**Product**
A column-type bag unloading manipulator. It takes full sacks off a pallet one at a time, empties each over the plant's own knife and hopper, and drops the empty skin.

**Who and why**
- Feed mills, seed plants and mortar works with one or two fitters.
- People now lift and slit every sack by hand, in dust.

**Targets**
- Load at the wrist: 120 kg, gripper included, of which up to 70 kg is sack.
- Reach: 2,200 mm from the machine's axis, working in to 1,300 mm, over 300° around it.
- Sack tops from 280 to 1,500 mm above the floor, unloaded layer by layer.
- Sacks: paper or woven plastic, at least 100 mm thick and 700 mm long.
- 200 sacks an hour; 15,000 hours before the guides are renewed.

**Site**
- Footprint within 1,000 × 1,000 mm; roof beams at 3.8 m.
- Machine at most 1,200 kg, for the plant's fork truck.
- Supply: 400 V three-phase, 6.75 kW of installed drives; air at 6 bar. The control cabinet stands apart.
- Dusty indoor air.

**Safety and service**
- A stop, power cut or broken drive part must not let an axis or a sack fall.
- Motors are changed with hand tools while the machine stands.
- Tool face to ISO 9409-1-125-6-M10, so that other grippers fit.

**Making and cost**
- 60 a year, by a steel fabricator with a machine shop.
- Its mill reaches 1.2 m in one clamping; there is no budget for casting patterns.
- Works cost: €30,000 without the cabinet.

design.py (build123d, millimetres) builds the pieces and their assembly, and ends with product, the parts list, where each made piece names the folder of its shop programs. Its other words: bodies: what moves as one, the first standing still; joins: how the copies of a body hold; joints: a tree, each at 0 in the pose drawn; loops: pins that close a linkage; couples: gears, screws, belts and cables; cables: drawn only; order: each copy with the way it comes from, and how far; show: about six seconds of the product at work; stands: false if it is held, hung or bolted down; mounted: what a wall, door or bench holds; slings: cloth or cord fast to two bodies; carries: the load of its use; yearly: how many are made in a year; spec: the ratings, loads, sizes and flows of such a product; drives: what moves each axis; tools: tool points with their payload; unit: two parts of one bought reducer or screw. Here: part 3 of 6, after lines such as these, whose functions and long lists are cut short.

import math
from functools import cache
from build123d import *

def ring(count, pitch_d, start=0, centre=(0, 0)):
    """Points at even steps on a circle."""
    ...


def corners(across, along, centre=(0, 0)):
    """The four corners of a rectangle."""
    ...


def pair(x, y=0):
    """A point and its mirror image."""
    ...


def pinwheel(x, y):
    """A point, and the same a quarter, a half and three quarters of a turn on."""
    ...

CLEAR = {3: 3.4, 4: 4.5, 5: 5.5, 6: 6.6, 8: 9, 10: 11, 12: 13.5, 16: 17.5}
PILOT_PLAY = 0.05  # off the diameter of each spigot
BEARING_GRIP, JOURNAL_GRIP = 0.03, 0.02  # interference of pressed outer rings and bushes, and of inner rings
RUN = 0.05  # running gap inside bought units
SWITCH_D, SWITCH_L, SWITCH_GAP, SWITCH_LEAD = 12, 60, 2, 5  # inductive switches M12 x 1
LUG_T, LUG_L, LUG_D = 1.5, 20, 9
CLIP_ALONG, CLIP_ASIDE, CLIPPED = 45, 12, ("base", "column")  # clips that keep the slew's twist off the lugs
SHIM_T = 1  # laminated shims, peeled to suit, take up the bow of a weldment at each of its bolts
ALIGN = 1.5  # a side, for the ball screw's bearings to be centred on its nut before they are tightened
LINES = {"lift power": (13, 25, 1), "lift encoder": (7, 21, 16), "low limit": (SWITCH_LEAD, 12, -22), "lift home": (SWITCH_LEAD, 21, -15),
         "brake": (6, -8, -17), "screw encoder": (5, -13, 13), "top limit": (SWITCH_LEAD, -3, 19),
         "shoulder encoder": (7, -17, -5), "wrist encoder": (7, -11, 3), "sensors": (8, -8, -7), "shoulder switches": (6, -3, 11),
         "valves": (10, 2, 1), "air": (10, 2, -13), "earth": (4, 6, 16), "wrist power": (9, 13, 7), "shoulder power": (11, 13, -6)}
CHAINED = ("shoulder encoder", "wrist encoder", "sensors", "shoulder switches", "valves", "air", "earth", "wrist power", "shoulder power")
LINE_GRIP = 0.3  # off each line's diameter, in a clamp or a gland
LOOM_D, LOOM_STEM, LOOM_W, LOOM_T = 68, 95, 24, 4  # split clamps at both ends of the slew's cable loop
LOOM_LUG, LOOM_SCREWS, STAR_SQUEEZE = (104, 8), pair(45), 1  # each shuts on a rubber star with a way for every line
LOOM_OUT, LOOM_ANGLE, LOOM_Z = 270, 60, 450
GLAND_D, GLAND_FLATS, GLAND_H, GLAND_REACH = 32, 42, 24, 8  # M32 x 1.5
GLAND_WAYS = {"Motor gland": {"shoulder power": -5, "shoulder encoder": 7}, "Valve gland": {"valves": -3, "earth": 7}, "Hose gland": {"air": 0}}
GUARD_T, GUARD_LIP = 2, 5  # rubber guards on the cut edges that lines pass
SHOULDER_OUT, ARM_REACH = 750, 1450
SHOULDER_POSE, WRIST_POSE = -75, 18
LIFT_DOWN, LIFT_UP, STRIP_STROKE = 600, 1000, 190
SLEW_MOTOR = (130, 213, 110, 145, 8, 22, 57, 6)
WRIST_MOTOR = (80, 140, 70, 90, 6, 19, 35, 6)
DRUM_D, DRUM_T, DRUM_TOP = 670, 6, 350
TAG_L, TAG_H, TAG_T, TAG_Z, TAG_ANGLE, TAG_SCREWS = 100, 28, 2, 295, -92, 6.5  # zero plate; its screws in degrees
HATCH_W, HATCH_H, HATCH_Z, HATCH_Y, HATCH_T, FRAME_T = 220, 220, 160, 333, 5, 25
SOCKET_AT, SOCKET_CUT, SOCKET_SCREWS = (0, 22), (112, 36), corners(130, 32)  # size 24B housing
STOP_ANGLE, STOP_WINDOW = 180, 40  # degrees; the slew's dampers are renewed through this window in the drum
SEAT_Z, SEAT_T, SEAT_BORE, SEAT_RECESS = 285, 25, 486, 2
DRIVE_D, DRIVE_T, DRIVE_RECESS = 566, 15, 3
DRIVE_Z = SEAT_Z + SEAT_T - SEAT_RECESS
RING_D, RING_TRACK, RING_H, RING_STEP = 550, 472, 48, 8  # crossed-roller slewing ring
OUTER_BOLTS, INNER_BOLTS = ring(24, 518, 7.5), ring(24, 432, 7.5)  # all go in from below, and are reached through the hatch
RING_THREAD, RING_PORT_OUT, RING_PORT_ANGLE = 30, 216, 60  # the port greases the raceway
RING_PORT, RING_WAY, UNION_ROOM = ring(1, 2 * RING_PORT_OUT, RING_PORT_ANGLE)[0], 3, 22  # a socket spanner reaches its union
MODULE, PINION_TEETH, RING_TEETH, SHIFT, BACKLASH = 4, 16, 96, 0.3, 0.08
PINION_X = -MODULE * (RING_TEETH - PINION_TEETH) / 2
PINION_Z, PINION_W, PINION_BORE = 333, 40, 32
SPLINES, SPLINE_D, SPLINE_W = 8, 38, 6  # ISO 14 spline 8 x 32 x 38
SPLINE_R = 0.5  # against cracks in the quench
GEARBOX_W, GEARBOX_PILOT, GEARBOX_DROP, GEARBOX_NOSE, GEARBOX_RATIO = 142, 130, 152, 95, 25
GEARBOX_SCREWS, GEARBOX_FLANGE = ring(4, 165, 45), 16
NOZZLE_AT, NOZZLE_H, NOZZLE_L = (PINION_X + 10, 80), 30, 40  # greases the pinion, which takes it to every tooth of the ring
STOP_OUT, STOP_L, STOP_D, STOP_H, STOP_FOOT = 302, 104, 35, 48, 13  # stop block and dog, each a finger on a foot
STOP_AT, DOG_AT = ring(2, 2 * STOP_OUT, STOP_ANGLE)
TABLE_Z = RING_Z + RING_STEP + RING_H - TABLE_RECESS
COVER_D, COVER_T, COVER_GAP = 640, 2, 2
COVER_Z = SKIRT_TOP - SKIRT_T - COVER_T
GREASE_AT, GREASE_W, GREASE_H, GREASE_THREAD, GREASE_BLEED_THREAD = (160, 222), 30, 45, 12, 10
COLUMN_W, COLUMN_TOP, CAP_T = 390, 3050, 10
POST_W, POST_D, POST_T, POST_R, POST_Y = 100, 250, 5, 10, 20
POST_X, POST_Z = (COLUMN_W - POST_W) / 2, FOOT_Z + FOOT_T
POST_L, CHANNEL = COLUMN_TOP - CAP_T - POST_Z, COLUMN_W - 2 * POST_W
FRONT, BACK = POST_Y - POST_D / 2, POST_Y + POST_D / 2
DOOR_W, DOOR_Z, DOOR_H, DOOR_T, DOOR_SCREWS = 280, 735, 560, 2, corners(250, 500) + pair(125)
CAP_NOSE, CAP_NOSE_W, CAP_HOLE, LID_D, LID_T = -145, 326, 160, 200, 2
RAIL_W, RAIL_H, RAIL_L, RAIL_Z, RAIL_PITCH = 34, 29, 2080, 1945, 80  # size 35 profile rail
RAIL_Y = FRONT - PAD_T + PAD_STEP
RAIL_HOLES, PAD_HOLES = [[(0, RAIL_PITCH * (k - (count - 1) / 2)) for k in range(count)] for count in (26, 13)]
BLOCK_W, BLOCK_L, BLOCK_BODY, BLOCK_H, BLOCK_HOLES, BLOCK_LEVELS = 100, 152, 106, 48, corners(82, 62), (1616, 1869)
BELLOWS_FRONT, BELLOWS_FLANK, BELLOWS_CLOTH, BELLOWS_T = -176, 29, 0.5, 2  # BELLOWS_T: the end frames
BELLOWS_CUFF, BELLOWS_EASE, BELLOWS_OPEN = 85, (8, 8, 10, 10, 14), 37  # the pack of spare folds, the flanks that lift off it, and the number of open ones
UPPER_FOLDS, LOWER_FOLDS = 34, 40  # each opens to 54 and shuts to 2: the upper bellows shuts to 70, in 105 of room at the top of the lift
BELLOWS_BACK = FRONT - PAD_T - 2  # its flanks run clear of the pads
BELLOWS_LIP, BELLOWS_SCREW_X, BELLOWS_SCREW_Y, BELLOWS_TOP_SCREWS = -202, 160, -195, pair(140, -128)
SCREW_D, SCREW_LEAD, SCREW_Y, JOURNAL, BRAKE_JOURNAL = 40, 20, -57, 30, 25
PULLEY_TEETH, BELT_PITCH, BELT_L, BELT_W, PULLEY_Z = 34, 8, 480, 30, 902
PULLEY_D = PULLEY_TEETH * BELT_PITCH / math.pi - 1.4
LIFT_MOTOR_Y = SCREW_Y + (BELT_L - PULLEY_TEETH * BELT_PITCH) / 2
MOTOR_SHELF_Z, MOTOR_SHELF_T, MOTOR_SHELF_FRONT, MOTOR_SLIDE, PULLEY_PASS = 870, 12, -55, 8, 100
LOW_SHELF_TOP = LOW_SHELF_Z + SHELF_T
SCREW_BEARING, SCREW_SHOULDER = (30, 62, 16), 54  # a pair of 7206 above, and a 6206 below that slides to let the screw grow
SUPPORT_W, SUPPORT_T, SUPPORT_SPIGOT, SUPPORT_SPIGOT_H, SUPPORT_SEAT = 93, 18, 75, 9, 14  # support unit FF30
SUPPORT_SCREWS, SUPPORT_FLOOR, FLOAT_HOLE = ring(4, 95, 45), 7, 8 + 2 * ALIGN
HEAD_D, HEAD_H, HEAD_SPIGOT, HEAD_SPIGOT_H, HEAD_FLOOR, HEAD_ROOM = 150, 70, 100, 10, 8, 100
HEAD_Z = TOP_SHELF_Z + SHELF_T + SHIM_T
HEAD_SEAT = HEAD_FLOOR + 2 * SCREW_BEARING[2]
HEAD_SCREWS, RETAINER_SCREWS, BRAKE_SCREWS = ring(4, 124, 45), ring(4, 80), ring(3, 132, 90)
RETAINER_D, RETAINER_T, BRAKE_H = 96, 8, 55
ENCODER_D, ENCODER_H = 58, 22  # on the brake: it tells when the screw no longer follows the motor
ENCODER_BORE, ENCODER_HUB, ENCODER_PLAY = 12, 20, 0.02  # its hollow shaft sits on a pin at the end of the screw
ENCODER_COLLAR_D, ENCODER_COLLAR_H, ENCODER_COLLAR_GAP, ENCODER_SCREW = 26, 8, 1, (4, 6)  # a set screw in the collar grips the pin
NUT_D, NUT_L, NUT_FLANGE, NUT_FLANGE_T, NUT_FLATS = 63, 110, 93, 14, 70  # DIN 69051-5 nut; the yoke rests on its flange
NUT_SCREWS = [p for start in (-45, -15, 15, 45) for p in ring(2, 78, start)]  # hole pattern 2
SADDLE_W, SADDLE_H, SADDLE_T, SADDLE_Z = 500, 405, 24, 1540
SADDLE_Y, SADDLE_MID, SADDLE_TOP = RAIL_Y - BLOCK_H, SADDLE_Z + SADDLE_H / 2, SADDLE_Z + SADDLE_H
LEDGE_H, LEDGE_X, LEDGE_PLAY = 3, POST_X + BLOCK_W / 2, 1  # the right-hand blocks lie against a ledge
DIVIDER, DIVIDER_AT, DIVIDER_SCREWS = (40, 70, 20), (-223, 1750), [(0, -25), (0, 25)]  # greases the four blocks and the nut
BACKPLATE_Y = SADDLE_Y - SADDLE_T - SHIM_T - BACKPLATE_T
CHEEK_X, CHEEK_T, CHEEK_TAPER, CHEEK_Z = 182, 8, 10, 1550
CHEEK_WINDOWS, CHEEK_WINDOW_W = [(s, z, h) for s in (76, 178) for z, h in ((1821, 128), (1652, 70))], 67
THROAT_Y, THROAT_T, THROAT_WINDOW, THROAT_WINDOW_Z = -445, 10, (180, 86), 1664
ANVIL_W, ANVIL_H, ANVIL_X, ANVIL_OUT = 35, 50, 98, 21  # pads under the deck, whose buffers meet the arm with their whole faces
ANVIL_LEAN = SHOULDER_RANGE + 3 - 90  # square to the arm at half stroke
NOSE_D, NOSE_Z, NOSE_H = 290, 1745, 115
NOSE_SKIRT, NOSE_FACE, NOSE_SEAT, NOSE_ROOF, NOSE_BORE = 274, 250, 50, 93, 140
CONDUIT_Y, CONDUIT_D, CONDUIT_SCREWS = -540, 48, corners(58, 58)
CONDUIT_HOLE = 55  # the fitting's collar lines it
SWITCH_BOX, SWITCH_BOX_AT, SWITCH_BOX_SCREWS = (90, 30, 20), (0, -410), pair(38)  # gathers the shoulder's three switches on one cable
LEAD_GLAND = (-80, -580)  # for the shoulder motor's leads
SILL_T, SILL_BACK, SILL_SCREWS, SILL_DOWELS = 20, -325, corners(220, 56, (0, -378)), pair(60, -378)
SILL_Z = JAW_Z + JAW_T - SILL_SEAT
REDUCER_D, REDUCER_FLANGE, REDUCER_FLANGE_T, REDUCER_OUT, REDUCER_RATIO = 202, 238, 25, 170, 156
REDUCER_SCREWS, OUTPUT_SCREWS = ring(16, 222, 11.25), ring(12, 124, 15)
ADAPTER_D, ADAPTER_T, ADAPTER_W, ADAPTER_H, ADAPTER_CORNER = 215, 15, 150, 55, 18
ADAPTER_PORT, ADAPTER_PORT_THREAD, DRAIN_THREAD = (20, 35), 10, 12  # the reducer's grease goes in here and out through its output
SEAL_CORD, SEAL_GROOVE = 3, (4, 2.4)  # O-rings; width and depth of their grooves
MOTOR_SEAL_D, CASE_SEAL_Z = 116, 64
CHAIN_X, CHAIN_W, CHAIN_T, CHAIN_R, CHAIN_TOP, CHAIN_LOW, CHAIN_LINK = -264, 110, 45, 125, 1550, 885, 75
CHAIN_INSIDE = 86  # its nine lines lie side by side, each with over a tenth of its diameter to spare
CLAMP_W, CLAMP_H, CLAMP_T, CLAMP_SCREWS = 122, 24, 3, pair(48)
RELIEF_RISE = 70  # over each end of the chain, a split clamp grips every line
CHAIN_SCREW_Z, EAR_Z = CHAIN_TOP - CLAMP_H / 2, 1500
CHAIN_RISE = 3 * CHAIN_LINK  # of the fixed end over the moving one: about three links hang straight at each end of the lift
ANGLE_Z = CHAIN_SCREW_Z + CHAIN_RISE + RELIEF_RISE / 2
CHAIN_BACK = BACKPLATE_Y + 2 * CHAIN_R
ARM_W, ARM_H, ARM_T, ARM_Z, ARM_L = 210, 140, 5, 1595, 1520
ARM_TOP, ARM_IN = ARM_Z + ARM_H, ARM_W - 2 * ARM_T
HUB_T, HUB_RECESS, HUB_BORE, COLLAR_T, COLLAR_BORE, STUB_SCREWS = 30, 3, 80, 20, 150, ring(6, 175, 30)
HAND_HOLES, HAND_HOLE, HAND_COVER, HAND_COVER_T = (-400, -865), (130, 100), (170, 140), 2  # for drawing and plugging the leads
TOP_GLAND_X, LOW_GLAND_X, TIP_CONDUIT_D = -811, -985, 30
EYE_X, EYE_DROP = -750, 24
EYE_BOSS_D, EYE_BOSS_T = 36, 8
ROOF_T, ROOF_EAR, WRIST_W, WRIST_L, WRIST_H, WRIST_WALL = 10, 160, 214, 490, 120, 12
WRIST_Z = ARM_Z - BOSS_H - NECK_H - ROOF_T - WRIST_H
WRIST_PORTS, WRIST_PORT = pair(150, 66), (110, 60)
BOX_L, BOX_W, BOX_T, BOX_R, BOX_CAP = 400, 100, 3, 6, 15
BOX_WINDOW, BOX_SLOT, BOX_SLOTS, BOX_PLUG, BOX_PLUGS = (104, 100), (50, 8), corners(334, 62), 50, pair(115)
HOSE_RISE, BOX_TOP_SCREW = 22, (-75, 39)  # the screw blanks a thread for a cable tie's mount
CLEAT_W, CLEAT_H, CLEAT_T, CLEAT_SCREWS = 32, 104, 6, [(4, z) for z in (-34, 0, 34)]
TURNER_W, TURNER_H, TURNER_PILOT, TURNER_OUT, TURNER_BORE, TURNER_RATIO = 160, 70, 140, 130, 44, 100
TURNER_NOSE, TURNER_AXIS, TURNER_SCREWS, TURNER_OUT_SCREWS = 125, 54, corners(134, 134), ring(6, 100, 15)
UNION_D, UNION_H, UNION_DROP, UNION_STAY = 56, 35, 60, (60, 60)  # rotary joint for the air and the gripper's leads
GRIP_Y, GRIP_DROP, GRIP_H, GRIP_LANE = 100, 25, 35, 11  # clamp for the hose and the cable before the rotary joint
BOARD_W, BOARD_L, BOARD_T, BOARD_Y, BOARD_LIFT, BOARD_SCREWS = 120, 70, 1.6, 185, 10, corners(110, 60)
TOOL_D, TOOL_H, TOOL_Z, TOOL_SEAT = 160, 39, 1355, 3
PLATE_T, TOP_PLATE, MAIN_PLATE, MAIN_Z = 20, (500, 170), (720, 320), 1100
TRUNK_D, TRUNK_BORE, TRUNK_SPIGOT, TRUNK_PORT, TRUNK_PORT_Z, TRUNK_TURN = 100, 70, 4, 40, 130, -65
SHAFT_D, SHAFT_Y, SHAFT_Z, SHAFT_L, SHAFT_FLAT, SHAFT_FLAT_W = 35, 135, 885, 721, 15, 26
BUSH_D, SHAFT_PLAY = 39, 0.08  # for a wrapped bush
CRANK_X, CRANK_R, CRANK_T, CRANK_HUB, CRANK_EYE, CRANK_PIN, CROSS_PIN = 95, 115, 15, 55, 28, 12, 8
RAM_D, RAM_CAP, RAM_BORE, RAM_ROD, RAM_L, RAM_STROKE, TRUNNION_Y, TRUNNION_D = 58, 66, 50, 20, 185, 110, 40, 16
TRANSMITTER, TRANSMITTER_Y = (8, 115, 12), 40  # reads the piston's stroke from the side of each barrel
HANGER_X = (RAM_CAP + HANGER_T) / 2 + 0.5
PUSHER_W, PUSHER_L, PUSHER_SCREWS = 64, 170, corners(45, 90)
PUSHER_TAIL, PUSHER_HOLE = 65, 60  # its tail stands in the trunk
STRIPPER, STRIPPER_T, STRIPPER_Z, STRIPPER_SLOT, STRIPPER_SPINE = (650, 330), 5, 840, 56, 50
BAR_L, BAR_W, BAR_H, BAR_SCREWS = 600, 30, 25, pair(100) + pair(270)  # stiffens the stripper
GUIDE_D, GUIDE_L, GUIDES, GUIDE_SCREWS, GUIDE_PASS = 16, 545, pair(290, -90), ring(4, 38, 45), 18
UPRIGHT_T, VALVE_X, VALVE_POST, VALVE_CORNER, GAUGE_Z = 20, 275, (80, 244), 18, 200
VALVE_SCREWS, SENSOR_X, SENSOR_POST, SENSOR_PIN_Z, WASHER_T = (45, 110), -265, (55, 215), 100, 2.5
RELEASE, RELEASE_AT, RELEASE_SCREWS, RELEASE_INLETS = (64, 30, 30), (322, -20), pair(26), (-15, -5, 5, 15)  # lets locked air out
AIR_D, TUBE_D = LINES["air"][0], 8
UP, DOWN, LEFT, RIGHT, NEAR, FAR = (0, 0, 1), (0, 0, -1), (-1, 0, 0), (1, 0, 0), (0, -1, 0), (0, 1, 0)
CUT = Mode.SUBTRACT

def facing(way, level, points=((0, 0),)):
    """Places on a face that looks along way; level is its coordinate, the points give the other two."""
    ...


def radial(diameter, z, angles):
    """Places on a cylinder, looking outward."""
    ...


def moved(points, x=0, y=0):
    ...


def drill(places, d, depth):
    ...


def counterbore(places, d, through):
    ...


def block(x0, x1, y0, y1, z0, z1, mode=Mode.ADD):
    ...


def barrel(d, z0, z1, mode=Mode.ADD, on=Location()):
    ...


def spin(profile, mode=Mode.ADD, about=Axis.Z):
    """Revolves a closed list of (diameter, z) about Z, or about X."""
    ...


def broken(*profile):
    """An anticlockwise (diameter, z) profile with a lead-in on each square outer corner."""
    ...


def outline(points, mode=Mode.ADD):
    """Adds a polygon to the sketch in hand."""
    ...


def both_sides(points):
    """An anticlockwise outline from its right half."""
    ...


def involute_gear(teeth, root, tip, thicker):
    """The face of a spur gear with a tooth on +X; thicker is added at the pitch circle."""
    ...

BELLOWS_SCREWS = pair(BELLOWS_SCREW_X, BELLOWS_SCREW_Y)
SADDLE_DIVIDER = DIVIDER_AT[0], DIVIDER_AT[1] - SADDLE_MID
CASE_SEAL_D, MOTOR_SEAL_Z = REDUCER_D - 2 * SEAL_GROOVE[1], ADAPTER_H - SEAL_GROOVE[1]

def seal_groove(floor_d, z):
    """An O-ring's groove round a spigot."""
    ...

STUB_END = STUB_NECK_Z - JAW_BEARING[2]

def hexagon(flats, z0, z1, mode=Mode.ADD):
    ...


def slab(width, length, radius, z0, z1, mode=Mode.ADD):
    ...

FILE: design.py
def loom_half(z, way, hole):
    """Half a ring about Y with two lugs, on that side of its parting face at z."""
    reach, thick = LOOM_LUG
    axis = Pos(0, 0, z) * Rot(90, 0, 0)
    barrel(LOOM_D + 2 * LOOM_T, -LOOM_W / 2, LOOM_W / 2, on=axis)
    block(-reach / 2, reach / 2, -LOOM_W / 2, LOOM_W / 2, z - thick, z + thick)
    barrel(LOOM_D, -LOOM_W / 2, LOOM_W / 2, CUT, axis)
    split(bisect_by=Plane((0, 0, z), z_dir=way))
    drill(facing(way, z + way[2] * thick, LOOM_SCREWS), hole, thick)


@cache
def make_loom_clamp():
    """The tapped half, on a stem with its stud toward -Z."""
    with BuildPart() as clamp:
        hexagon(17, 0, LOOM_STEM - LOOM_D / 2)
        barrel(8, -8, 0)
        loom_half(LOOM_STEM, DOWN, 6)
    return clamp.part


@cache
def make_loom_cap():
    with BuildPart() as cap:
        loom_half(0, UP, CLEAR[6])
    return cap.part


@cache
def make_cable_star():
    """Each line is pushed into its way through a knife cut from the rim."""
    with BuildPart() as star:
        with BuildSketch():
            Circle((LOOM_D + STAR_SQUEEZE) / 2)
            for d, across, over in LINES.values():
                with Locations((across, over)):
                    Circle((d - LINE_GRIP) / 2, mode=CUT)
        extrude(amount=LOOM_W / 2, both=True)
    return star.part


def row_places():
    """How far out from the chain's middle each of its lines lies."""
    sizes = [LINES[name][0] for name in CHAINED]
    gap = (CHAIN_INSIDE - sum(sizes)) / (len(sizes) + 1)
    return {name: sum(sizes[:k]) + sizes[k] / 2 + (k + 1) * gap - CHAIN_INSIDE / 2 for k, name in enumerate(CHAINED)}


ROW = row_places()


@cache
def make_strain_relief():
    """One of two like halves, with a groove for each line in its face on z = 0."""
    with BuildPart() as half:
        with BuildSketch(Plane.XZ):
            Rectangle(CHAIN_W, CHAIN_T / 2, align=(Align.CENTER, Align.MIN))
            for name, out in ROW.items():
                with Locations((-out, 0)):
                    Circle((LINES[name][0] - LINE_GRIP) / 2, mode=CUT)
        extrude(amount=CLAMP_H / 2, both=True)
        drill(facing(UP, CHAIN_T / 2, CLAMP_SCREWS), CLEAR[6], CHAIN_T / 2)
    return half.part


@cache
def make_edge_guard(width, height, wall):
    """A rubber channel round a window, with a lip on each side of the wall."""
    with BuildPart() as guard:
        slab(width, height, 14, 0, wall)
        for z in (-GUARD_T, wall):
            slab(width + 2 * GUARD_LIP, height + 2 * GUARD_LIP, 14 + GUARD_LIP, z, z + GUARD_T)
        slab(width - 2 * GUARD_T, height - 2 * GUARD_T, 14 - GUARD_T, -GUARD_T, wall + GUARD_T, CUT)
    return guard.part


@cache
def make_cross_pin():
    """A slotted spring pin, squeezed to its hole."""
    with BuildPart() as pin:
        spin(broken((CROSS_PIN - 3, 0), (CROSS_PIN + 0.04, 0), (CROSS_PIN + 0.04, CRANK_HUB), (CROSS_PIN - 3, CRANK_HUB)))
        block(0, CROSS_PIN, -0.5, 0.5, 0, CRANK_HUB, CUT)
    return pin.part


@cache
def make_earth_lug():
    with BuildPart() as lug:
        barrel(12, 0, LUG_T)
        block(0, LUG_L, -3, 3, 0, LUG_T)
        barrel(LUG_D - 1, 9, LUG_L, on=Pos(0, 0, LUG_D / 2) * Rot(0, 90, 0))
        barrel(6.4, 0, LUG_T, CUT)
    return lug.part


@cache
def make_earth_clip():
    with BuildPart() as clip:
        block(-6, 6, -6, CLIP_ASIDE + 7, 0, LUG_T)
        block(-6, 6, -6, 6, 0, LUG_D / 2 + 3.5)
        block(-6, 6, -4.2, 4.2, LUG_D / 2 - 2.1, LUG_D / 2 + 2.1, CUT)
        drill(facing(UP, LUG_T, [(0, CLIP_ASIDE)]), CLEAR[6], LUG_T)
    return clip.part


@cache
def make_key():
    with BuildPart() as key:
        block(0, 7, -4, 4, 0, 32)
    return key.part


def motor_flange(motor):
    return round(motor[0] * 0.11)


def rotor_room(motor):
    """Diameter, bottom and top of the stator's bore."""
    return round(motor[0] / 2), 0.4 * motor[0] + 8 - motor[1], -motor_flange(motor) - 8

@cache
def make_servo(motor):
    """Flange on z = 0, shaft toward +Z, terminal box toward -Y, encoder under the round cap."""
    frame, length, pilot, circle, screw, shaft, _, _ = motor
    flange, tail, notch = motor_flange(motor), 0.4 * frame - length, circle / 2 / math.sqrt(2) - 1.1 * screw
    box, box_at, lid, inset = (2 * notch - 4, 0.8 * frame), (0, -flange - 12 - 0.4 * frame), 0.74 * frame, 0.06 * frame
    with BuildPart() as servo:
        slab(frame, frame, 0.08 * frame, -flange, 0)
        with BuildSketch(Plane.XY.offset(tail)) as body:
            Rectangle(frame - 4, frame - 4)
            with Locations(*corners(2 * notch + frame, 2 * notch + frame)):
                RectangleRounded(frame, frame, screw, mode=CUT)
            with Locations(*[p for step in (-0.12, 0.12) for p in pinwheel(frame / 2 - 2, step * frame)]):
                Rectangle(0.05 * frame, 0.05 * frame, mode=CUT)
        extrude(amount=-tail - flange)
        spin([(0, -length), (0.8 * frame, -length), (0.89 * frame, 5 - length), (0.89 * frame, tail), (0, tail)])
        with BuildSketch(Plane.XZ.offset(frame / 2 - 8)):
            with Locations(box_at):
                RectangleRounded(*box, inset)
        extrude(amount=8 + lid - frame / 2)
        with BuildSketch(Plane.XZ.offset(lid - inset)):  # the seam of the box's lid
            with Locations(box_at):
                Rectangle(box[0] + 2, box[1] + 2)
                RectangleRounded(box[0] - 3, box[1] - 3, inset - 1.5, mode=CUT)
        extrude(amount=1.5, mode=CUT)
        for place in facing(NEAR, -lid, corners(box[0] - 2 * inset, box[1] - 2 * inset, box_at)):  # the lid's screws
            drill([place], 1.3 * inset, 3)
            barrel(0.9 * inset, -3, -0.5, on=place)
        with Locations(*radial(frame - 4, tail + 2 * inset, (0, 90, 180))):  # the seam of the end shield
            Box(1.5, frame, 3, mode=CUT)
        barrel(pilot - PILOT_PLAY, 0, 4)
        barrel(*rotor_room(motor), CUT)
        barrel(shaft + 3 + 2 * RUN, 12 - length, 4, CUT)
        drill(facing(UP, 0, ring(4, circle, 45)), CLEAR[screw], flange)
    return servo.part


@cache
def make_rotor(motor):
    _, length, _, _, _, shaft, out, key = motor
    d, low, high = rotor_room(motor)
    with BuildPart() as rotor:
        barrel(shaft + 3, 14 - length, 4)
        barrel(d - 1, low + RUN, high - RUN)
        barrel(shaft, 4, out)
        block(0, shaft / 2 + 0.3 * key, -key / 2, key / 2, 0.35 * out, out - 3)
    return rotor.part


HUB_SCREW_Z = 18


@cache
def make_input_hub(motor, d, length, gear=None):
    """A reducer's keyed input, in the motor's coordinates; gear: diameter and end of its pinion."""
    shaft, out, key = motor[5:]
    with BuildPart() as hub:
        barrel(d, 8, length)
        if gear:
            barrel(gear[0], length, gear[1])
        barrel(shaft, 8, out + 1, CUT)
        block(0, shaft / 2 + 0.4 * key, -key / 2, key / 2, 8, out, CUT)
        drill(facing(LEFT, -d / 2, [(0, HUB_SCREW_Z)]), 6, d / 2)
    return hub.part


def raceway(d, z, size):
    """The rolling elements' ridge on an inner ring, or their groove in an outer one."""
    return [(d, z - size), (d + 2 * size, z), (d, z + size)]


@cache
def make_bearing_ring(bearing, outer):
    bore, outside, width = bearing
    track = (bore + outside) / 2 + 2 * RUN * outer
    with BuildPart() as race:
        edge = outside if outer else bore
        spin([(edge, 0), (track, 0), *raceway(track, width / 2, 3), (track, width), (edge, width)])
    return race.part


@cache
def make_slew_outer():
    track = RING_TRACK + 2 * RUN
    with BuildPart() as race:
        spin([(RING_D, 0), (track, 0), *raceway(track, (RING_H + RING_STEP) / 2, 10), (track, RING_H), (RING_D, RING_H)])
        drill(facing(DOWN, 0, OUTER_BOLTS), 12, RING_THREAD)
    return race.part


@cache
def make_slew_inner():
    top, tips = RING_STEP + RING_H, MODULE * (RING_TEETH / 2 - 1 + SHIFT)
    with BuildPart() as race:
        spin([(0, RING_STEP), (RING_TRACK, RING_STEP), *raceway(RING_TRACK, top / 2, 10), (RING_TRACK, top), (0, top)])
        extrude(involute_gear(RING_TEETH, tips, tips + 2.25 * MODULE, BACKLASH), top, mode=CUT)
        counterbore(facing(DOWN, RING_STEP, INNER_BOLTS), 12, RING_H)
        drill(facing(UP, top, [RING_PORT]), 6, GREASE_THREAD)
        drill(facing(UP, top, [RING_PORT]), RING_WAY, (top + RING_WAY) / 2)
        barrel(RING_WAY, RING_PORT_OUT, RING_D / 2, CUT, radial(0, top / 2, [RING_PORT_ANGLE])[0])
    return race.part


GEARBOX_INPUT = Pos(GEARBOX_NOSE, 0, -GEARBOX_DROP) * Rot(0, -90, 0) * Rot(0, 0, 180)
PINION_SEAT = PINION_Z - DRIVE_Z


@cache
def make_gearbox():
    with BuildPart() as case:
        slab(GEARBOX_W, GEARBOX_W, 12, -GEARBOX_FLANGE, 0)
        barrel(GEARBOX_PILOT - PILOT_PLAY, 0, 8)
        barrel(GEARBOX_W - 6, 60 - GEARBOX_DROP, -GEARBOX_FLANGE)
        block(-60, 68, -48, 48, -GEARBOX_DROP - 60, 60 - GEARBOX_DROP)
        block(68, GEARBOX_NOSE, -65, 65, -GEARBOX_DROP - 65, 65 - GEARBOX_DROP)
        for d, z0, z1 in ((95, -60, -10), (50, -10, 8), (22, -165, -60)):
            barrel(d + 2 * RUN, z0 - RUN, z1 + RUN, CUT)
        barrel(42, 0, GEARBOX_NOSE - 11, CUT, GEARBOX_INPUT)
        barrel(SLEW_MOTOR[2], 0, 5, CUT, GEARBOX_INPUT)
        drill([GEARBOX_INPUT * p for p in facing(DOWN, 0, ring(4, SLEW_MOTOR[3], 45))], 8, 20)
        drill(facing(UP, 0, GEARBOX_SCREWS), CLEAR[10], GEARBOX_FLANGE)
    return case.part


@cache
def make_gearbox_shaft():
    end = PINION_SEAT + PINION_W - 2
    with BuildPart() as shaft:
        for d, z0, z1 in ((22, -165, -60), (95, -60, -10), (50, -10, PINION_SEAT), (PINION_BORE, PINION_SEAT, end)):
            barrel(d, z0, z1)
        with PolarLocations(0, SPLINES):
            block(0, SPLINE_D / 2 - SPLINE_R, 0.02 - SPLINE_W / 2, SPLINE_W / 2 - 0.02, PINION_SEAT, end)
        drill(facing(UP, end), 12, 28)
    return shaft.part


def rail_section(gap):
    half = RAIL_W / 2 + gap
    return both_sides([(half, 0), (half, 8), (half - 4, 12), (half - 4, 17), (half, 21), (half, RAIL_H - 3), (half - 3, RAIL_H + gap)])


@cache
def make_rail():
    with BuildPart() as rail:
        with BuildSketch(Plane.XZ):
            outline(rail_section(0))
        extrude(amount=RAIL_L / 2, both=True)
        drill(facing(UP, RAIL_H, RAIL_HOLES), CLEAR[8], RAIL_H)
        drill(facing(UP, RAIL_H, RAIL_HOLES), 14, 12)
    return rail.part


@cache
def make_guide_block():
    with BuildPart() as runner:
        block(-35, 35, -BLOCK_L / 2, BLOCK_L / 2, 7.5, BLOCK_H - 2)
        block(-BLOCK_W / 2, BLOCK_W / 2, -BLOCK_BODY / 2, BLOCK_BODY / 2, BLOCK_H - 20, BLOCK_H)
        with BuildSketch(Plane.XZ):
            outline(rail_section(RUN))
        extrude(amount=BLOCK_L, both=True, mode=CUT)
        drill(facing(UP, BLOCK_H, BLOCK_HOLES), 10, 20)
    return runner.part


SCREW_FOOT, THREAD_LOW, THREAD_TOP = PULLEY_Z - 3, LOW_SHELF_TOP + SUPPORT_SEAT, HEAD_Z + HEAD_FLOOR
LOCKNUT_Z, BRAKE_Z = HEAD_Z + HEAD_SEAT, HEAD_Z + HEAD_H
KEYS = ((JOURNAL / 2 - 4, PULLEY_Z), (BRAKE_JOURNAL / 2 - 4, BRAKE_Z + 4))
ENCODER_MID, ENCODER_TOP, ENCODER_PIN = BRAKE_H + ENCODER_H / 2, BRAKE_H + ENCODER_H, ENCODER_BORE - ENCODER_PLAY
ENCODER_END = ENCODER_TOP + ENCODER_COLLAR_GAP + ENCODER_COLLAR_H
ENCODER_SCREW_AT = [(0, ENCODER_END - ENCODER_COLLAR_H / 2)]


@cache
def make_ball_screw():
    with BuildPart() as screw:
        barrel(JOURNAL, SCREW_FOOT, LOCKNUT_Z + 16)
        barrel(JOURNAL + JOURNAL_GRIP, THREAD_LOW - SCREW_BEARING[2], THREAD_LOW)
        barrel(SCREW_D, THREAD_LOW, THREAD_TOP)
        barrel(BRAKE_JOURNAL, LOCKNUT_Z + 16, BRAKE_Z + 42)
        barrel(ENCODER_PIN, BRAKE_Z, BRAKE_Z + ENCODER_END)
        for x, z in KEYS:
            block(x, SCREW_D, -4, 4, z, z + 32, CUT)
        drill(facing(DOWN, SCREW_FOOT), 12, 28)
    return screw.part


@cache
def make_support():
    """The housing with the bearing's outer ring, its flange on z = 0."""
    bore, outside, width = SCREW_BEARING
    track, low = (bore + outside) / 2 + 2 * RUN, SUPPORT_SEAT - width
    with BuildPart() as support:
        slab(SUPPORT_W, SUPPORT_W, 8, 0, SUPPORT_T)
        barrel(SUPPORT_SPIGOT, -SUPPORT_SPIGOT_H, 0)
        spin([(0, -SUPPORT_SPIGOT_H), (track, -SUPPORT_SPIGOT_H), *raceway(track, low + width / 2, 3), (track, SUPPORT_T), (0, SUPPORT_T)], CUT)
        drill(facing(UP, SUPPORT_T, SUPPORT_SCREWS), FLOAT_HOLE, SUPPORT_T)
        drill(facing(UP, SUPPORT_T, SUPPORT_SCREWS), 16 + 2 * ALIGN, SUPPORT_T - SUPPORT_FLOOR)
    return support.part


@cache
def make_ball_nut():
    bore, foot = SCREW_D + 2 * RUN, NUT_FLANGE_T - NUT_L
    with BuildPart() as nut:
        spin([(bore, foot), (NUT_D - PILOT_PLAY, foot), (NUT_D - PILOT_PLAY, 0), (NUT_FLANGE, 0), (NUT_FLANGE, NUT_FLANGE_T), (bore, NUT_FLANGE_T)])
        block(-NUT_FLANGE, NUT_FLANGE, -NUT_FLATS / 2, NUT_FLATS / 2, foot, NUT_FLANGE_T, Mode.INTERSECT)
        drill(facing(UP, NUT_FLANGE_T, NUT_SCREWS), CLEAR[8], NUT_FLANGE_T)
    return nut.part


@cache
def make_locknut():
    with BuildPart() as nut:
        spin([(JOURNAL, 0), (45, 0), (45, 14), (JOURNAL, 14)])
        with Locations(*radial(45, 8, (0, 90, 180, 270))):
            Box(12, 5, 4, mode=CUT)
    return nut.part


@cache
def make_brake():
    track = ENCODER_HUB + 2 * RUN
    with BuildPart() as brake:
        spin([(46, 0), (HEAD_D, 0), (HEAD_D, BRAKE_H), (46, BRAKE_H), (46, 20), (112, 20), (112, 8), (46, 8)])
        spin([(track, BRAKE_H), *raceway(track, ENCODER_MID, 2), (track, ENCODER_TOP), (ENCODER_D, ENCODER_TOP), (ENCODER_D, BRAKE_H)])
        drill(facing(UP, BRAKE_H, BRAKE_SCREWS), CLEAR[6], BRAKE_H)
    return brake.part


@cache
def make_brake_disc():
    with BuildPart() as disc:
        spin([(BRAKE_JOURNAL, 0), (45, 0), (45, 8.1), (110, 8.1), (110, 19.9), (45, 19.9), (45, 40), (BRAKE_JOURNAL, 40)])
        block(0, BRAKE_JOURNAL / 2 + 3.3, -4, 4, 0, 40, CUT)
    return disc.part


ENCODER_THREAD = facing(NEAR, -ENCODER_COLLAR_D / 2, ENCODER_SCREW_AT)


@cache
def make_encoder_hub():
    """The encoder's hollow shaft, with its collar on top."""
    neck = ENCODER_TOP + ENCODER_COLLAR_GAP
    with BuildPart() as hub:
        spin([(ENCODER_BORE, BRAKE_H), (ENCODER_HUB, BRAKE_H), *raceway(ENCODER_HUB, ENCODER_MID, 2), (ENCODER_HUB, neck),
              (ENCODER_COLLAR_D, neck), (ENCODER_COLLAR_D, ENCODER_END), (ENCODER_BORE, ENCODER_END)])
        drill(ENCODER_THREAD, ENCODER_SCREW[0], ENCODER_COLLAR_D / 2)
    return hub.part


PULLEY_HUB, PULLEY_SCREW_Z = 62, BELT_W + 11


@cache
def make_pulley(bore, key, screw_way):
    with BuildPart() as pulley:
        with BuildSketch(Plane.XY.offset(-1)):
            Circle(PULLEY_D / 2)
            with Locations(*ring(PULLEY_TEETH, PULLEY_D - 1.6)):
                Circle(2.6, mode=CUT)
        extrude(amount=BELT_W + 2)
        for z in (-3, BELT_W + 1):
            barrel(PULLEY_D + 7, z, z + 2)
        barrel(PULLEY_HUB, BELT_W + 3, BELT_W + 18)
        barrel(bore, -3, BELT_W + 18, CUT)
        block(0, bore / 2 + 3.3, -key / 2, key / 2, -3, BELT_W + 18, CUT)
        drill(facing(screw_way, screw_way[1] * PULLEY_HUB / 2, [(0, PULLEY_SCREW_Z)]), 8, PULLEY_HUB / 2)
    return pulley.part


@cache
def make_belt():
    with BuildPart() as belt:
        with BuildSketch():
            SlotCenterToCenter(LIFT_MOTOR_Y - SCREW_Y, PULLEY_D + 5, rotation=90)
            SlotCenterToCenter(LIFT_MOTOR_Y - SCREW_Y, PULLEY_D, rotation=90, mode=CUT)
        extrude(amount=BELT_W)
    return belt.part


def bellows(height, folds):
    """U-shaped folds of one width of flank on a foot frame: the spare ones lie packed, the upper ones hang open."""
    def section(z, rise, valley):
        cloth = BELLOWS_CLOTH * BELLOWS_FLANK / rise
        depth = valley * (math.sqrt(BELLOWS_FLANK ** 2 - rise ** 2) - cloth)
        x, y = COLUMN_W / 2 - 0.75 * depth, BELLOWS_FRONT + depth
        edge = [(x - cloth, y + cloth), (x - cloth, BELLOWS_BACK), (x, BELLOWS_BACK), (x, y)]
        return Wire.make_polygon([(a, b, z) for a, b in both_sides(edge)])

    packed = 2 * folds - len(BELLOWS_EASE) - BELLOWS_OPEN
    hanging = height - BELLOWS_T - BELLOWS_CUFF - sum(BELLOWS_EASE)
    rises = [BELLOWS_CUFF / packed] * packed + list(BELLOWS_EASE) + [hanging / BELLOWS_OPEN] * BELLOWS_OPEN
    add(Solid.make_loft([section(BELLOWS_T + sum(rises[:k]), rise, k % 2) for k, rise in enumerate(rises + rises[-1:])], ruled=True))
    bellows_flange(0)


def bellows_flange(z):
    block(-COLUMN_W / 2, COLUMN_W / 2, BELLOWS_LIP, BELLOWS_FRONT + 10, z, z + BELLOWS_T)
    drill(facing(UP, z + BELLOWS_T, BELLOWS_SCREWS), CLEAR[4], BELLOWS_T)


LOWER_BELLOWS_Z = COVER_Z + COVER_T


@cache
def make_lower_bellows():
    with BuildPart() as cover:
        bellows(SADDLE_Z - LOWER_BELLOWS_Z - BELLOWS_T, LOWER_FOLDS)
        bellows_flange(SADDLE_Z - LOWER_BELLOWS_Z - BELLOWS_T)
    return cover.part


@cache
def make_upper_bellows():
    """Its top frame lies on the cap, so that the folds shut in front of the cap's nose."""
    height = COLUMN_TOP - SADDLE_TOP
    with BuildPart() as cover:
        bellows(height, UPPER_FOLDS)
        block(-COLUMN_W / 2, COLUMN_W / 2, BELLOWS_FRONT, BELLOWS_BACK, height, height + BELLOWS_T)
        drill(facing(UP, height + BELLOWS_T, [(0, SCREW_Y)]), LID_D + 2, BELLOWS_T)
        drill(facing(UP, height + BELLOWS_T, BELLOWS_TOP_SCREWS), CLEAR[5], BELLOWS_T)
    return cover.part


CHAIN_MID, CHAIN_BEND_Z = CHAIN_R - CHAIN_T / 2, CHAIN_LOW + CHAIN_R + CHAIN_T / 2


@cache
def make_cable_chain():
    """Hangs in a U; the moving end is on z = 0 and lies against y = 0, and the fixed end stands higher."""
    drop = CHAIN_TOP - CHAIN_BEND_Z
    links = [Pos(0, CHAIN_MID, -drop) * Rot(a, 0, 0) * Pos(0, -CHAIN_R, 0) for a in range(0, 181, 30)]
    links += [Pos(0, CHAIN_MID + y, CHAIN_LINK * k - drop) for y, rise in ((-CHAIN_R, 0), (CHAIN_R, CHAIN_RISE))
              for k in range(1, int((drop + rise) / CHAIN_LINK) + 1)]
    with BuildPart() as chain:
        for width, high, mode in ((CHAIN_W, CHAIN_T, Mode.ADD), (CHAIN_INSIDE, CHAIN_T - 8, CUT)):
            with BuildSketch(Plane.YZ):
                with Locations((CHAIN_MID, 0)):
                    SlotCenterToCenter(2 * drop, 2 * CHAIN_R + high, rotation=90)
                    SlotCenterToCenter(2 * drop, 2 * CHAIN_R - high, rotation=90, mode=CUT)
                    Rectangle(2 * CHAIN_R, 2 * drop, align=(Align.MAX, Align.MIN), mode=CUT)
                with Locations((CHAIN_MID, CHAIN_RISE)):
                    Rectangle(2 * CHAIN_R, 2 * drop, align=Align.MIN, mode=CUT)
            extrude(amount=width / 2, both=True, mode=mode)
        with Locations(*links):
            with Locations(*[(x, 0, 0) for x, _ in pair(21)]):  # windows between the cross bars
                Box(26, CHAIN_T + 8, 36, mode=CUT)
            with Locations(*[(x, 0, 0) for x, _ in pair(CHAIN_W / 2)]):  # the links' pivots
                Cylinder(11, 6, rotation=(0, 90, 0), mode=CUT)
        for y, end in ((0, 0), (2 * CHAIN_R, CHAIN_RISE)):
            drill(facing(FAR, y, moved(CLAMP_SCREWS, 0, end - CLAMP_H / 2)), CLEAR[6], CHAIN_T)
    return chain.part


REDUCER_FACE, REDUCER_TOP = ARM_TOP - HUB_RECESS - NOSE_Z, NOSE_ROOF - 2


@cache
def make_reducer():
    top, low, bore, d = REDUCER_TOP, NOSE_SEAT - REDUCER_FLANGE_T, REDUCER_OUT + 2 * RUN, REDUCER_D - PILOT_PLAY
    with BuildPart() as case:
        spin([(d, 0), (bore, 0), *raceway(bore, 14, 7), *raceway(bore, top - 14, 7), (bore, top), (d, top), (d, NOSE_SEAT),
              (REDUCER_FLANGE, NOSE_SEAT), (REDUCER_FLANGE, low), (d, low)])
        seal_groove(CASE_SEAL_D, CASE_SEAL_Z)
        drill(facing(UP, NOSE_SEAT, REDUCER_SCREWS), CLEAR[8], REDUCER_FLANGE_T)
    return case.part


@cache
def make_reducer_output():
    top, d = REDUCER_TOP, REDUCER_OUT - PILOT_PLAY
    with BuildPart() as carrier:
        spin([(0, REDUCER_FACE), (d, REDUCER_FACE), *raceway(d, 14, 7), *raceway(d, top - 14, 7), (d, top), (28, top), (28, 44), (0, 44)])
        drill(facing(DOWN, REDUCER_FACE, OUTPUT_SCREWS), 10, 22)
        drill(facing(DOWN, REDUCER_FACE), 10, DRAIN_THREAD)
        barrel(6, REDUCER_FACE, top, CUT)
    return carrier.part


@cache
def make_seal(bore):
    with BuildPart() as seal:
        Torus((bore + SEAL_CORD) / 2, SEAL_CORD / 2)
    return seal.part


TURNER_INPUT = Pos(0, -TURNER_NOSE, TURNER_AXIS) * Rot(-90, 0, 0) * Rot(0, 0, 90)
TURNER_FACE = TOOL_Z + TOOL_H - TOOL_SEAT - WRIST_Z


@cache
def make_wrist_reducer():
    bore = TURNER_OUT + 2 * RUN
    with BuildPart() as case:
        slab(TURNER_W, TURNER_W, 8, 0, TURNER_H)
        barrel(TURNER_PILOT - PILOT_PLAY, -5, 0)
        block(-42, 42, -TURNER_NOSE, -TURNER_PILOT / 2, TURNER_AXIS - 42, TURNER_AXIS + 42)
        spin([(0, -5), (bore, -5), *raceway(bore, 16, 7), (bore, TURNER_H), (0, TURNER_H)], CUT)
        barrel(34, 0, TURNER_NOSE - TURNER_OUT / 2 + 5, CUT, TURNER_INPUT)
        barrel(WRIST_MOTOR[2], 0, 5, CUT, TURNER_INPUT)
        drill([TURNER_INPUT * p for p in facing(DOWN, 0, ring(4, WRIST_MOTOR[3], 45))], 6, 16)
        drill(facing(DOWN, 0, TURNER_SCREWS), 8, 18)
        drill(facing(UP, TURNER_H, [UNION_STAY]), 6, 14)
    return case.part


@cache
def make_wrist_output():
    d = TURNER_OUT - PILOT_PLAY
    with BuildPart() as table:
        spin([(TURNER_BORE, TURNER_FACE), (d, TURNER_FACE), *raceway(d, 16, 7), (d, TURNER_H), (TURNER_BORE, TURNER_H)])
        drill(facing(DOWN, TURNER_FACE, TURNER_OUT_SCREWS), 8, 18)
    return table.part


@cache
def make_rotary_joint():
    """The fixed half, over the wrist's output; a stay to the reducer's case keeps it from turning."""
    bore = 30 + 2 * RUN
    with BuildPart() as joint:
        barrel(UNION_D, 2, UNION_H)
        with BuildSketch(Plane.XY.offset(2)):
            SlotCenterPoint((UNION_STAY[0] / 2, UNION_STAY[1] / 2), UNION_STAY, 16)
        extrude(amount=4)
        barrel(14, 0, 2, on=Pos(*UNION_STAY))
        spin([(0, 2), (bore, 2), *raceway(bore, 16, 3), (bore, UNION_H - 4), (0, UNION_H - 4)], CUT)
        drill(facing(UP, 6, [UNION_STAY]), CLEAR[6], 6)
    return joint.part


@cache
def make_rotary_joint_rotor():
    d = TURNER_BORE + JOURNAL_GRIP
    with BuildPart() as rotor:
        spin([(0, -UNION_DROP), (d - 2, -UNION_DROP), (d - 2, -16), (d, -12), (d, 0), (d + 8, 0), (d + 8, 1.5), (30, 1.5),
              *raceway(30, 16, 3), (30, UNION_H - 5), (0, UNION_H - 5)])
    return rotor.part


@cache
def make_nozzle():
    """A post with its spout along +X, and a hollow stud through the drive plate."""
    with BuildPart() as nozzle:
        barrel(8, -DRIVE_T - 5, 0)
        hexagon(13, 0, NOZZLE_H + 5)
        barrel(5, 0, NOZZLE_L, on=Pos(0, 0, NOZZLE_H) * Rot(0, 90, 0))
        barrel(3, -DRIVE_T - 5, NOZZLE_H + 2, CUT)
        barrel(2, 0, NOZZLE_L, CUT, Pos(0, 0, NOZZLE_H) * Rot(0, 90, 0))
    return nozzle.part


@cache
def make_divider():
    """Its nipple points to -X."""
    width, length, high = DIVIDER
    with BuildPart() as divider:
        slab(width, length, 2, 0, high)
        for d, out in ((10, 5), (6.5, 14)):
            barrel(d, -width / 2 - out, 0, on=Pos(0, 0, high / 2) * Rot(0, 90, 0))
        drill(facing(UP, high, DIVIDER_SCREWS), CLEAR[5], high)
    return divider.part


@cache
def make_switch():
    with BuildPart() as switch:
        barrel(SWITCH_D, 10 - SWITCH_L, 0)
        barrel(9, -SWITCH_L, 10 - SWITCH_L)
    return switch.part


@cache
def make_buffer(size):
    d, high, stud = size
    with BuildPart() as buffer:
        spin([(0, -stud), (stud, -stud), (stud, 0), (d, 0), (d, high - 1), (d - 2, high), (0, high)])
    return buffer.part


@cache
def make_spacer(d, flats, length):
    with BuildPart() as spacer:
        hexagon(flats, 0, length)
        barrel(d, -2 * d, 0)
        drill(facing(UP, length), d, 2.5 * d)
    return spacer.part


def fitting_body(thread, flats, length, reach):
    """A thread toward -Z, a hexagon and a round nose."""
    barrel(thread, -reach, 0)
    hexagon(flats, 0, length / 3)
    spin([(0, length / 3), (flats - 2, length / 3), (flats - 2, 0.8 * length), (0.8 * flats, length), (0, length)])


@cache
def make_fitting(thread, bore, flats, length, reach=8):
    """A gland, nipple or coupling."""
    with BuildPart() as fitting:
        fitting_body(thread, flats, length, reach)
        barrel(bore, -reach, length, CUT)
    return fitting.part


@cache
def make_gland(kind):
    """A gland whose seal grips each of its lines in a way of its own."""
    with BuildPart() as gland:
        fitting_body(GLAND_D, GLAND_FLATS, GLAND_H, GLAND_REACH)
        for name, x in GLAND_WAYS[kind].items():
            barrel(LINES[name][0] - LINE_GRIP, -GLAND_REACH, GLAND_H, CUT, Pos(x, 0))
    return gland.part


@cache
def make_conduit_socket():
    with BuildPart() as socket:
        slab(72, 72, 6, 0, 5)
        spin([(0, 5), (CONDUIT_D + 12, 5), (CONDUIT_D + 12, 36), (CONDUIT_D + 6, 42), (0, 42)])
        barrel(CONDUIT_HOLE - 1, -CHEEK_T - 1, 0)
        barrel(CONDUIT_D + 1, -CHEEK_T - 1, 42, CUT)
        drill(facing(UP, 5, CONDUIT_SCREWS), CLEAR[5], 5)
    return socket.part


SWITCH_PORTS, SWITCH_PORT_H = {"left": -24, "home": -8, "trunk": 8, "right": 24}, 12


@cache
def make_switch_box():
    """Its four keyed sockets stand on top."""
    width, depth, high = SWITCH_BOX
    with BuildPart() as box:
        slab(width, depth, 4, 0, high)
        for x in SWITCH_PORTS.values():
            barrel(12, high, high + SWITCH_PORT_H, on=Pos(x, 0))
        drill(facing(UP, high, SWITCH_BOX_SCREWS), CLEAR[5], high)
    return box.part


@cache
def make_cable_eye():
    with BuildPart() as eye:
        barrel(8, -ARM_T - EYE_BOSS_T, 0)
        spin([(0, 0), (24, 0), (24, 5), (10, 9), (10, EYE_DROP - 7), (0, EYE_DROP - 7)])
        with Locations(Pos(0, 0, EYE_DROP) * Rot(0, 90, 0)):
            Torus(9, 2.5)
    return eye.part


@cache
def make_socket():
    with BuildPart() as socket:
        slab(140, 43, 3, 0, 4)
        slab(120, 43, 3, 4, 28)
        slab(SOCKET_CUT[0] - 2, SOCKET_CUT[1] - 2, 3, -16, 0)
        slab(108, 33, 2, 12, 28, CUT)
        block(-6, 6, 12, 17, 12, 28)  # the key against a plug turned round
        drill(facing(UP, 4, SOCKET_SCREWS), CLEAR[4], 4)
    return socket.part


@cache
def make_box_cap(hose=0):
    with BuildPart() as cap:
        slab(WRIST_H, BOX_W, BOX_R, 0, BOX_CAP)
        chamfer(cap.faces().sort_by(Axis.Z)[-1].edges(), 3)
        slab(WRIST_H - 2 * BOX_T, BOX_W - 2 * BOX_T, BOX_R - BOX_T, -18, 0)
        slab(WRIST_H - 14, BOX_W - 14, 3, -18, BOX_CAP - 4, CUT)
        if hose:
            barrel(hose + 8, BOX_CAP - 1, BOX_CAP + 12, on=Pos(-HOSE_RISE, 0))
            barrel(hose + 1, 0, BOX_CAP + 12, CUT, Pos(-HOSE_RISE, 0))
    return cap.part


@cache
def make_grommet(hole, wall, bore):
    with BuildPart() as grommet:
        spin([(bore, -2), (hole + 5, -2), (hole + 5, 0), (hole, 0), (hole, wall), (hole + 3, wall), (hole - 1, wall + 3), (bore, wall + 3)])
    return grommet.part


@cache
def make_trunk_grommet():
    wall, bore, ribs = (TRUNK_D - TRUNK_BORE) / 2, TRUNK_PORT - 3, TRUNK_PORT + 0.1
    with BuildPart() as grommet:
        spin([(bore, -wall), (ribs - 1, -wall), (ribs, 1 - wall), (ribs, 0), (TRUNK_PORT + 6, 0), (TRUNK_PORT + 6, 2), (bore + 2, 2), (bore, 1)])
    return grommet.part


@cache
def make_bush(bore, hole, length):
    with BuildPart() as bush:
        spin([(bore, 0), (hole + BEARING_GRIP, 0), (hole + BEARING_GRIP, length), (bore, length)])
    return bush.part


@cache
def make_port_seal(*holes):
    """A rubber plate with a lip on each side of the wrist's wall."""
    with BuildPart() as seal:
        slab(*WRIST_PORT, 20, 0, WRIST_WALL)
        for z in (-2, WRIST_WALL):
            slab(WRIST_PORT[0] + 4, WRIST_PORT[1] + 4, 22, z, z + 2)
        for z in (-2, WRIST_WALL / 2 + 1.5):
            slab(WRIST_PORT[0] - 6, WRIST_PORT[1] - 6, 17, z, z + WRIST_WALL / 2 + 0.5, CUT)
        for x, y, d in holes:
            drill(facing(UP, WRIST_WALL, [(x, y)]), d, WRIST_WALL)
    return seal.part


@cache
def make_hose_clamp():
    with BuildPart() as clamp:
        slab(4 * GRIP_LANE, 24, 3, -GRIP_H, 0)
        for x, d in ((-GRIP_LANE, AIR_D), (GRIP_LANE, 8)):
            drill(facing(FAR, 12, [(x, -GRIP_DROP)]), d, 24)
        drill(facing(UP, 0), CLEAR[6], GRIP_H)
    return clamp.part


@cache
def make_box_plug():
    with BuildPart() as plug:
        spin([(0, -10), (BOX_PLUG + 10, -10), (BOX_PLUG + 22, -5), (BOX_PLUG + 22, 0), (BOX_PLUG - 0.2, 0), (BOX_PLUG - 0.2, BOX_T + 0.1),
              (BOX_PLUG + 0.8, BOX_T + 0.5), (BOX_PLUG - 1.5, 9), (BOX_PLUG - 3, 9), (BOX_PLUG - 3, -6), (0, -6)])
    return plug.part


ALONG_Y, ALONG_X = Rot(-90, 0, 0), Rot(0, 90, 0)
RAM_PIN, RAM_ELBOW_Z = TRUNNION_Y - SHAFT_Y, RAM_CAP / 2 + 7
RAM_PORTS = {"back": (0, 1), "out": (RAM_L - 15, -1)}  # on each end cap, and the way that its elbow points


@cache
def make_ram():
    """Trunnions along X through the origin, the rod toward -Y."""
    with BuildPart() as ram:
        for d, y0, y1 in ((RAM_CAP, -15, 15), (RAM_D, 15, RAM_L - 30), (RAM_CAP, RAM_L - 30, RAM_L), (36, -24, -15)):
            barrel(d, y0, y1, on=ALONG_Y)
        barrel(TRUNNION_D - SHAFT_PLAY, -HANGER_X - 5, HANGER_X + 5, on=ALONG_X)
        for y, way in RAM_PORTS.values():
            barrel(13, 0, RAM_ELBOW_Z + 6, on=Pos(0, y))
            barrel(11, *sorted((0, 16 * way)), on=Pos(0, y, RAM_ELBOW_Z) * ALONG_Y)
        with Locations((1 - RAM_D / 2, TRANSMITTER_Y)):
            Box(*TRANSMITTER, align=(Align.MAX, Align.MIN, Align.CENTER))
        barrel(RAM_BORE, 15, 40 + RAM_STROKE, CUT, ALONG_Y)
        barrel(RAM_ROD + 2 * RUN, -24, 15, CUT, ALONG_Y)
    return ram.part


@cache
def make_ram_rod():
    with BuildPart() as rod:
        barrel(RAM_BORE - 2 * RUN, 15 + RAM_STROKE, 40 + RAM_STROKE, on=ALONG_Y)
        barrel(RAM_ROD, RAM_PIN + 54, 15 + RAM_STROKE, on=ALONG_Y)
        block(-15, 15, RAM_PIN, RAM_PIN + 54, -12, 12)
        barrel(24, -15, 15, on=Pos(0, RAM_PIN) * ALONG_X)
        block(-CRANK_T / 2 - 0.2, CRANK_T / 2 + 0.2, RAM_PIN - 12, RAM_PIN + 42, -12, 12, CUT)
        barrel(CRANK_PIN + SHAFT_PLAY, -15, 15, CUT, Pos(0, RAM_PIN) * ALONG_X)
    return rod.part


PUSHER_PORT, PUSHER_TOP = 8 - PUSHER_L, PUSHER_TAIL - 15

@cache
def make_pusher():
    with BuildPart() as pusher:
        slab(PUSHER_W, 110, 6, -12, 0)
        slab(PUSHER_W, PUSHER_W, 9, -PUSHER_L, -12)
        barrel(48, -PUSHER_L - 26, -PUSHER_L)
        barrel(RAM_D, 0, PUSHER_TAIL)
        barrel(13, PUSHER_TAIL, PUSHER_TAIL + 12)
        barrel(13, -PUSHER_W / 2 - 12, 0, on=Pos(0, 0, PUSHER_PORT) * ALONG_Y)
        barrel(RAM_BORE, PUSHER_TOP - 20 - STRIP_STROKE, PUSHER_TOP, CUT)
        barrel(RAM_ROD + 2 * RUN, -PUSHER_L - 26, -15, CUT)
        drill(facing(UP, 0, PUSHER_SCREWS), CLEAR[8], 12)
    return pusher.part


PUSHER_END = STRIPPER_Z + STRIPPER_T + BAR_H - MAIN_Z


@cache
def make_pusher_rod():
    with BuildPart() as rod:
        barrel(RAM_BORE - 2 * RUN, PUSHER_TOP - 20, PUSHER_TOP)
        barrel(RAM_ROD, PUSHER_END, PUSHER_TOP - 20)
        drill(facing(DOWN, PUSHER_END), 10, 20)
    return rod.part


@cache
def make_linear_bushing():
    bore = GUIDE_D + RUN
    with BuildPart() as bushing:
        spin([(bore, 0), (48, 0), (48, 6), (28, 6), (28, 70), (bore, 70)])
        drill(facing(UP, 6, GUIDE_SCREWS), CLEAR[4], 6)
    return bushing.part


@cache
def make_valves():
    """Two 5/3 valves with two coils each on a manifold, with outlets on top, silencers in front and plugs behind."""
    with BuildPart() as valves:
        block(0, 50, -14, 30, 22, 128)
        for x in (13, 37):
            block(x - 9, x + 9, -8, 24, 128, 150)
            barrel(18, -30, -14, on=Pos(x, 0, 33) * ALONG_Y)
        for place in facing(NEAR, -14, corners(36, 56, (25, 88))):  # the screws of its end cover
            drill([place], 7, 3)
            barrel(5.5, -3, -0.5, on=place)
        drill(facing(RIGHT, 50, [(0, z) for z in VALVE_SCREWS]), CLEAR[5], 50)
    return valves.part


RELEASE_NIPPLE = 6


@cache
def make_release():
    """Its button is on top; its four inlets are in front, the gauge's port is on the left and the silencer behind."""
    width, depth, high = RELEASE
    ports = facing(NEAR, -depth / 2, [(x, high / 2) for x in RELEASE_INLETS]) + facing(LEFT, -width / 2, [(0, high / 2)])
    with BuildPart() as release:
        slab(width, depth, 3, 0, high)
        spin([(0, high), (12, high), (12, high + 6), (24, high + 6), (24, high + 11), (20, high + 13), (0, high + 13)])
        for port in ports:
            barrel(9, 0, RELEASE_NIPPLE, on=port)
        barrel(12, 0, 18, on=facing(FAR, depth / 2, [(0, high / 2)])[0])
        drill(facing(UP, high, RELEASE_SCREWS), CLEAR[4], high)
    return release.part


@cache
def make_gauge():
    with BuildPart() as gauge:
        spin([(0, -UPRIGHT_T - 8), (10, -UPRIGHT_T - 8), (10, 0), (40, 0), (40, 16), (34, 16), (34, 13), (0, 13)])
    return gauge.part


@cache
def make_rod_end():
    with BuildPart() as eye:
        barrel(32, 2, 14)
        barrel(18, 0, 16)
        barrel(16, -50, -10, on=Pos(0, 0, 8) * ALONG_Y)
        barrel(12.1, 0, 16, CUT)
        barrel(12, -50, -26, CUT, Pos(0, 0, 8) * ALONG_Y)
    return eye.part


@cache
def make_bag_sensor():
    with BuildPart() as sensor:
        slab(52, 30, 5, -50, 0)
        barrel(20, -54, -50)
        drill(facing(UP, 0), 12, 14)
    return sensor.part


# ---------------------------------------------------------------- where each copy stands

HERE = Location()
SHOULDER = Pos(0, -SHOULDER_OUT)
ARM = SHOULDER * Rot(0, 0, 90 + SHOULDER_POSE)
WRIST = ARM * Pos(-ARM_REACH, 0)
TOOL = WRIST * Rot(0, 0, WRIST_POSE)
HALF_TURN, FLIP = Rot(0, 0, 180), Rot(180, 0, 0)
FACE_NEAR, FACE_RIGHT = Plane.XZ.location, Plane.YZ.location  # a flat piece stood up, its top face toward -Y or +X

HATCH = Pos(0, HATCH_Y, HATCH_Z) * HALF_TURN * FACE_NEAR
TAG = Pos(0, 0, TAG_Z) * Rot(0, 0, TAG_ANGLE)
STOP = Pos(*STOP_AT, SEAT_Z + SEAT_T) * Rot(0, 0, STOP_ANGLE - 90)
DOG = Pos(*DOG_AT, TABLE_Z) * Rot(0, 0, STOP_ANGLE - 90) * FLIP
STOP_LID = Pos(0, 0, DRUM_TOP) * Rot(0, 0, STOP_ANGLE)
HOME_Z = TABLE_Z - STOP_H - SWITCH_GAP
NOZZLE = Pos(*NOZZLE_AT, DRIVE_Z + DRIVE_T) * Rot(0, 0, math.degrees(math.atan2(-NOZZLE_AT[1], PINION_X - NOZZLE_AT[0])))
LOOMS = {"base": Rot(0, 0, LOOM_ANGLE) * Pos(LOOM_OUT, 0, SEAT_Z) * FLIP, "column": Plane((CHANNEL / 2, POST_Y, LOOM_Z), FAR, LEFT).location}
STARS = {"base": LOOMS["base"] * Pos(0, 0, LOOM_STEM) * ALONG_Y * HALF_TURN, "column": Pos(0, POST_Y, LOOM_Z)}
GEARBOX = Pos(PINION_X, 0, DRIVE_Z)
SLEW_AXLE = GEARBOX * GEARBOX_INPUT
LIFT_AXLE = Pos(0, LIFT_MOTOR_Y, MOTOR_SHELF_Z)
SCREW = Pos(0, SCREW_Y)
DOOR = Pos(0, BACK, DOOR_Z) * HALF_TURN * FACE_NEAR
RAILS = [Pos(x, RAIL_Y, RAIL_Z) * FACE_NEAR for x, _ in pair(POST_X)]
ANGLE = Pos(-COLUMN_W / 2, CHAIN_BACK, ANGLE_Z)
CLAMPS = [Pos(CHAIN_X, y - CHAIN_T, z) * FACE_NEAR for y, z in ((CHAIN_BACK, CHAIN_SCREW_Z + CHAIN_RISE), (BACKPLATE_Y, CHAIN_SCREW_Z))]
RELIEFS = [clamp * Pos(0, RELIEF_RISE, -CHAIN_T / 2) for clamp in CLAMPS]
SADDLE = Pos(0, SADDLE_Y, SADDLE_MID) * FACE_NEAR
BACKPLATE = SADDLE * Pos(0, 0, SADDLE_T + SHIM_T)
GREASER = SADDLE * Pos(*SADDLE_DIVIDER, -LEDGE_H) * FLIP
THROAT = Pos(0, THROAT_Y + THROAT_T) * FACE_NEAR
ANVILS = [Pos(side * ANVIL_X, THROAT_Y - ANVIL_OUT, NOSE_Z - ANVIL_H / 2) * Rot(0, 0, side * ANVIL_LEAN) * FACE_NEAR * turn
          for side, turn in ((-1, HALF_TURN), (1, HERE))]
CHEEKS = [Pos(side * CHEEK_X, BACKPLATE_Y) * Rot(0, 0, -90 - side * CHEEK_TAPER) * FACE_NEAR * Pos(0, 0, -CHEEK_T * (side > 0)) for side in (-1, 1)]
GUARDED = CHEEK_WINDOWS[0]  # the window of the left cheek that the chain's lines pass
CHEEK_GUARD = CHEEKS[0] * Pos(*GUARDED[:2])
JUNCTION = Pos(*SWITCH_BOX_AT, SILL_Z + SILL_T)
GLANDS = {"Motor gland": Pos(*LEAD_GLAND, NOSE_Z + NOSE_H), "Valve gland": ARM * Pos(LOW_GLAND_X, 0, ARM_Z) * Rot(0, 0, -90) * FLIP,
          "Hose gland": ARM * Pos(0, 0, ARM_Z + STUB_END) * FLIP}
NOSE = SHOULDER * Pos(0, 0, NOSE_Z)
ADAPTER = NOSE * Pos(0, 0, NOSE_H)
SHOULDER_AXLE = ADAPTER * Pos(0, 0, ADAPTER_H) * Rot(0, 180, 0)
TURNER = WRIST * Pos(0, 0, WRIST_Z)
WRIST_AXLE = TURNER * TURNER_INPUT
UNION = TURNER * Pos(0, 0, TURNER_H)
ARM_COVERS = [ARM * Pos(x, 0, ARM_Z) * FLIP for x in HAND_HOLES]
BOXES = [WRIST * turn * Pos(0, (WRIST_L + BOX_W) / 2, WRIST_Z + WRIST_H / 2) for turn in (HALF_TURN, HERE)]
BOX_ENDS = [box * turn * Pos(BOX_L / 2, 0) * ALONG_X for box in BOXES for turn in (HALF_TURN, HERE)]
CLEATS = [box * Pos(0, -BOX_W / 2) * FACE_NEAR * turn * Pos((WRIST_W + CLEAT_W) / 2, 0) for box in BOXES for turn in (HALF_TURN, HERE)]
BOARD = WRIST * Pos(0, BOARD_Y, WRIST_Z)
SIDES = {"front": TOOL, "rear": TOOL * HALF_TURN}  # the two halves of the gripper are alike but for their shafts
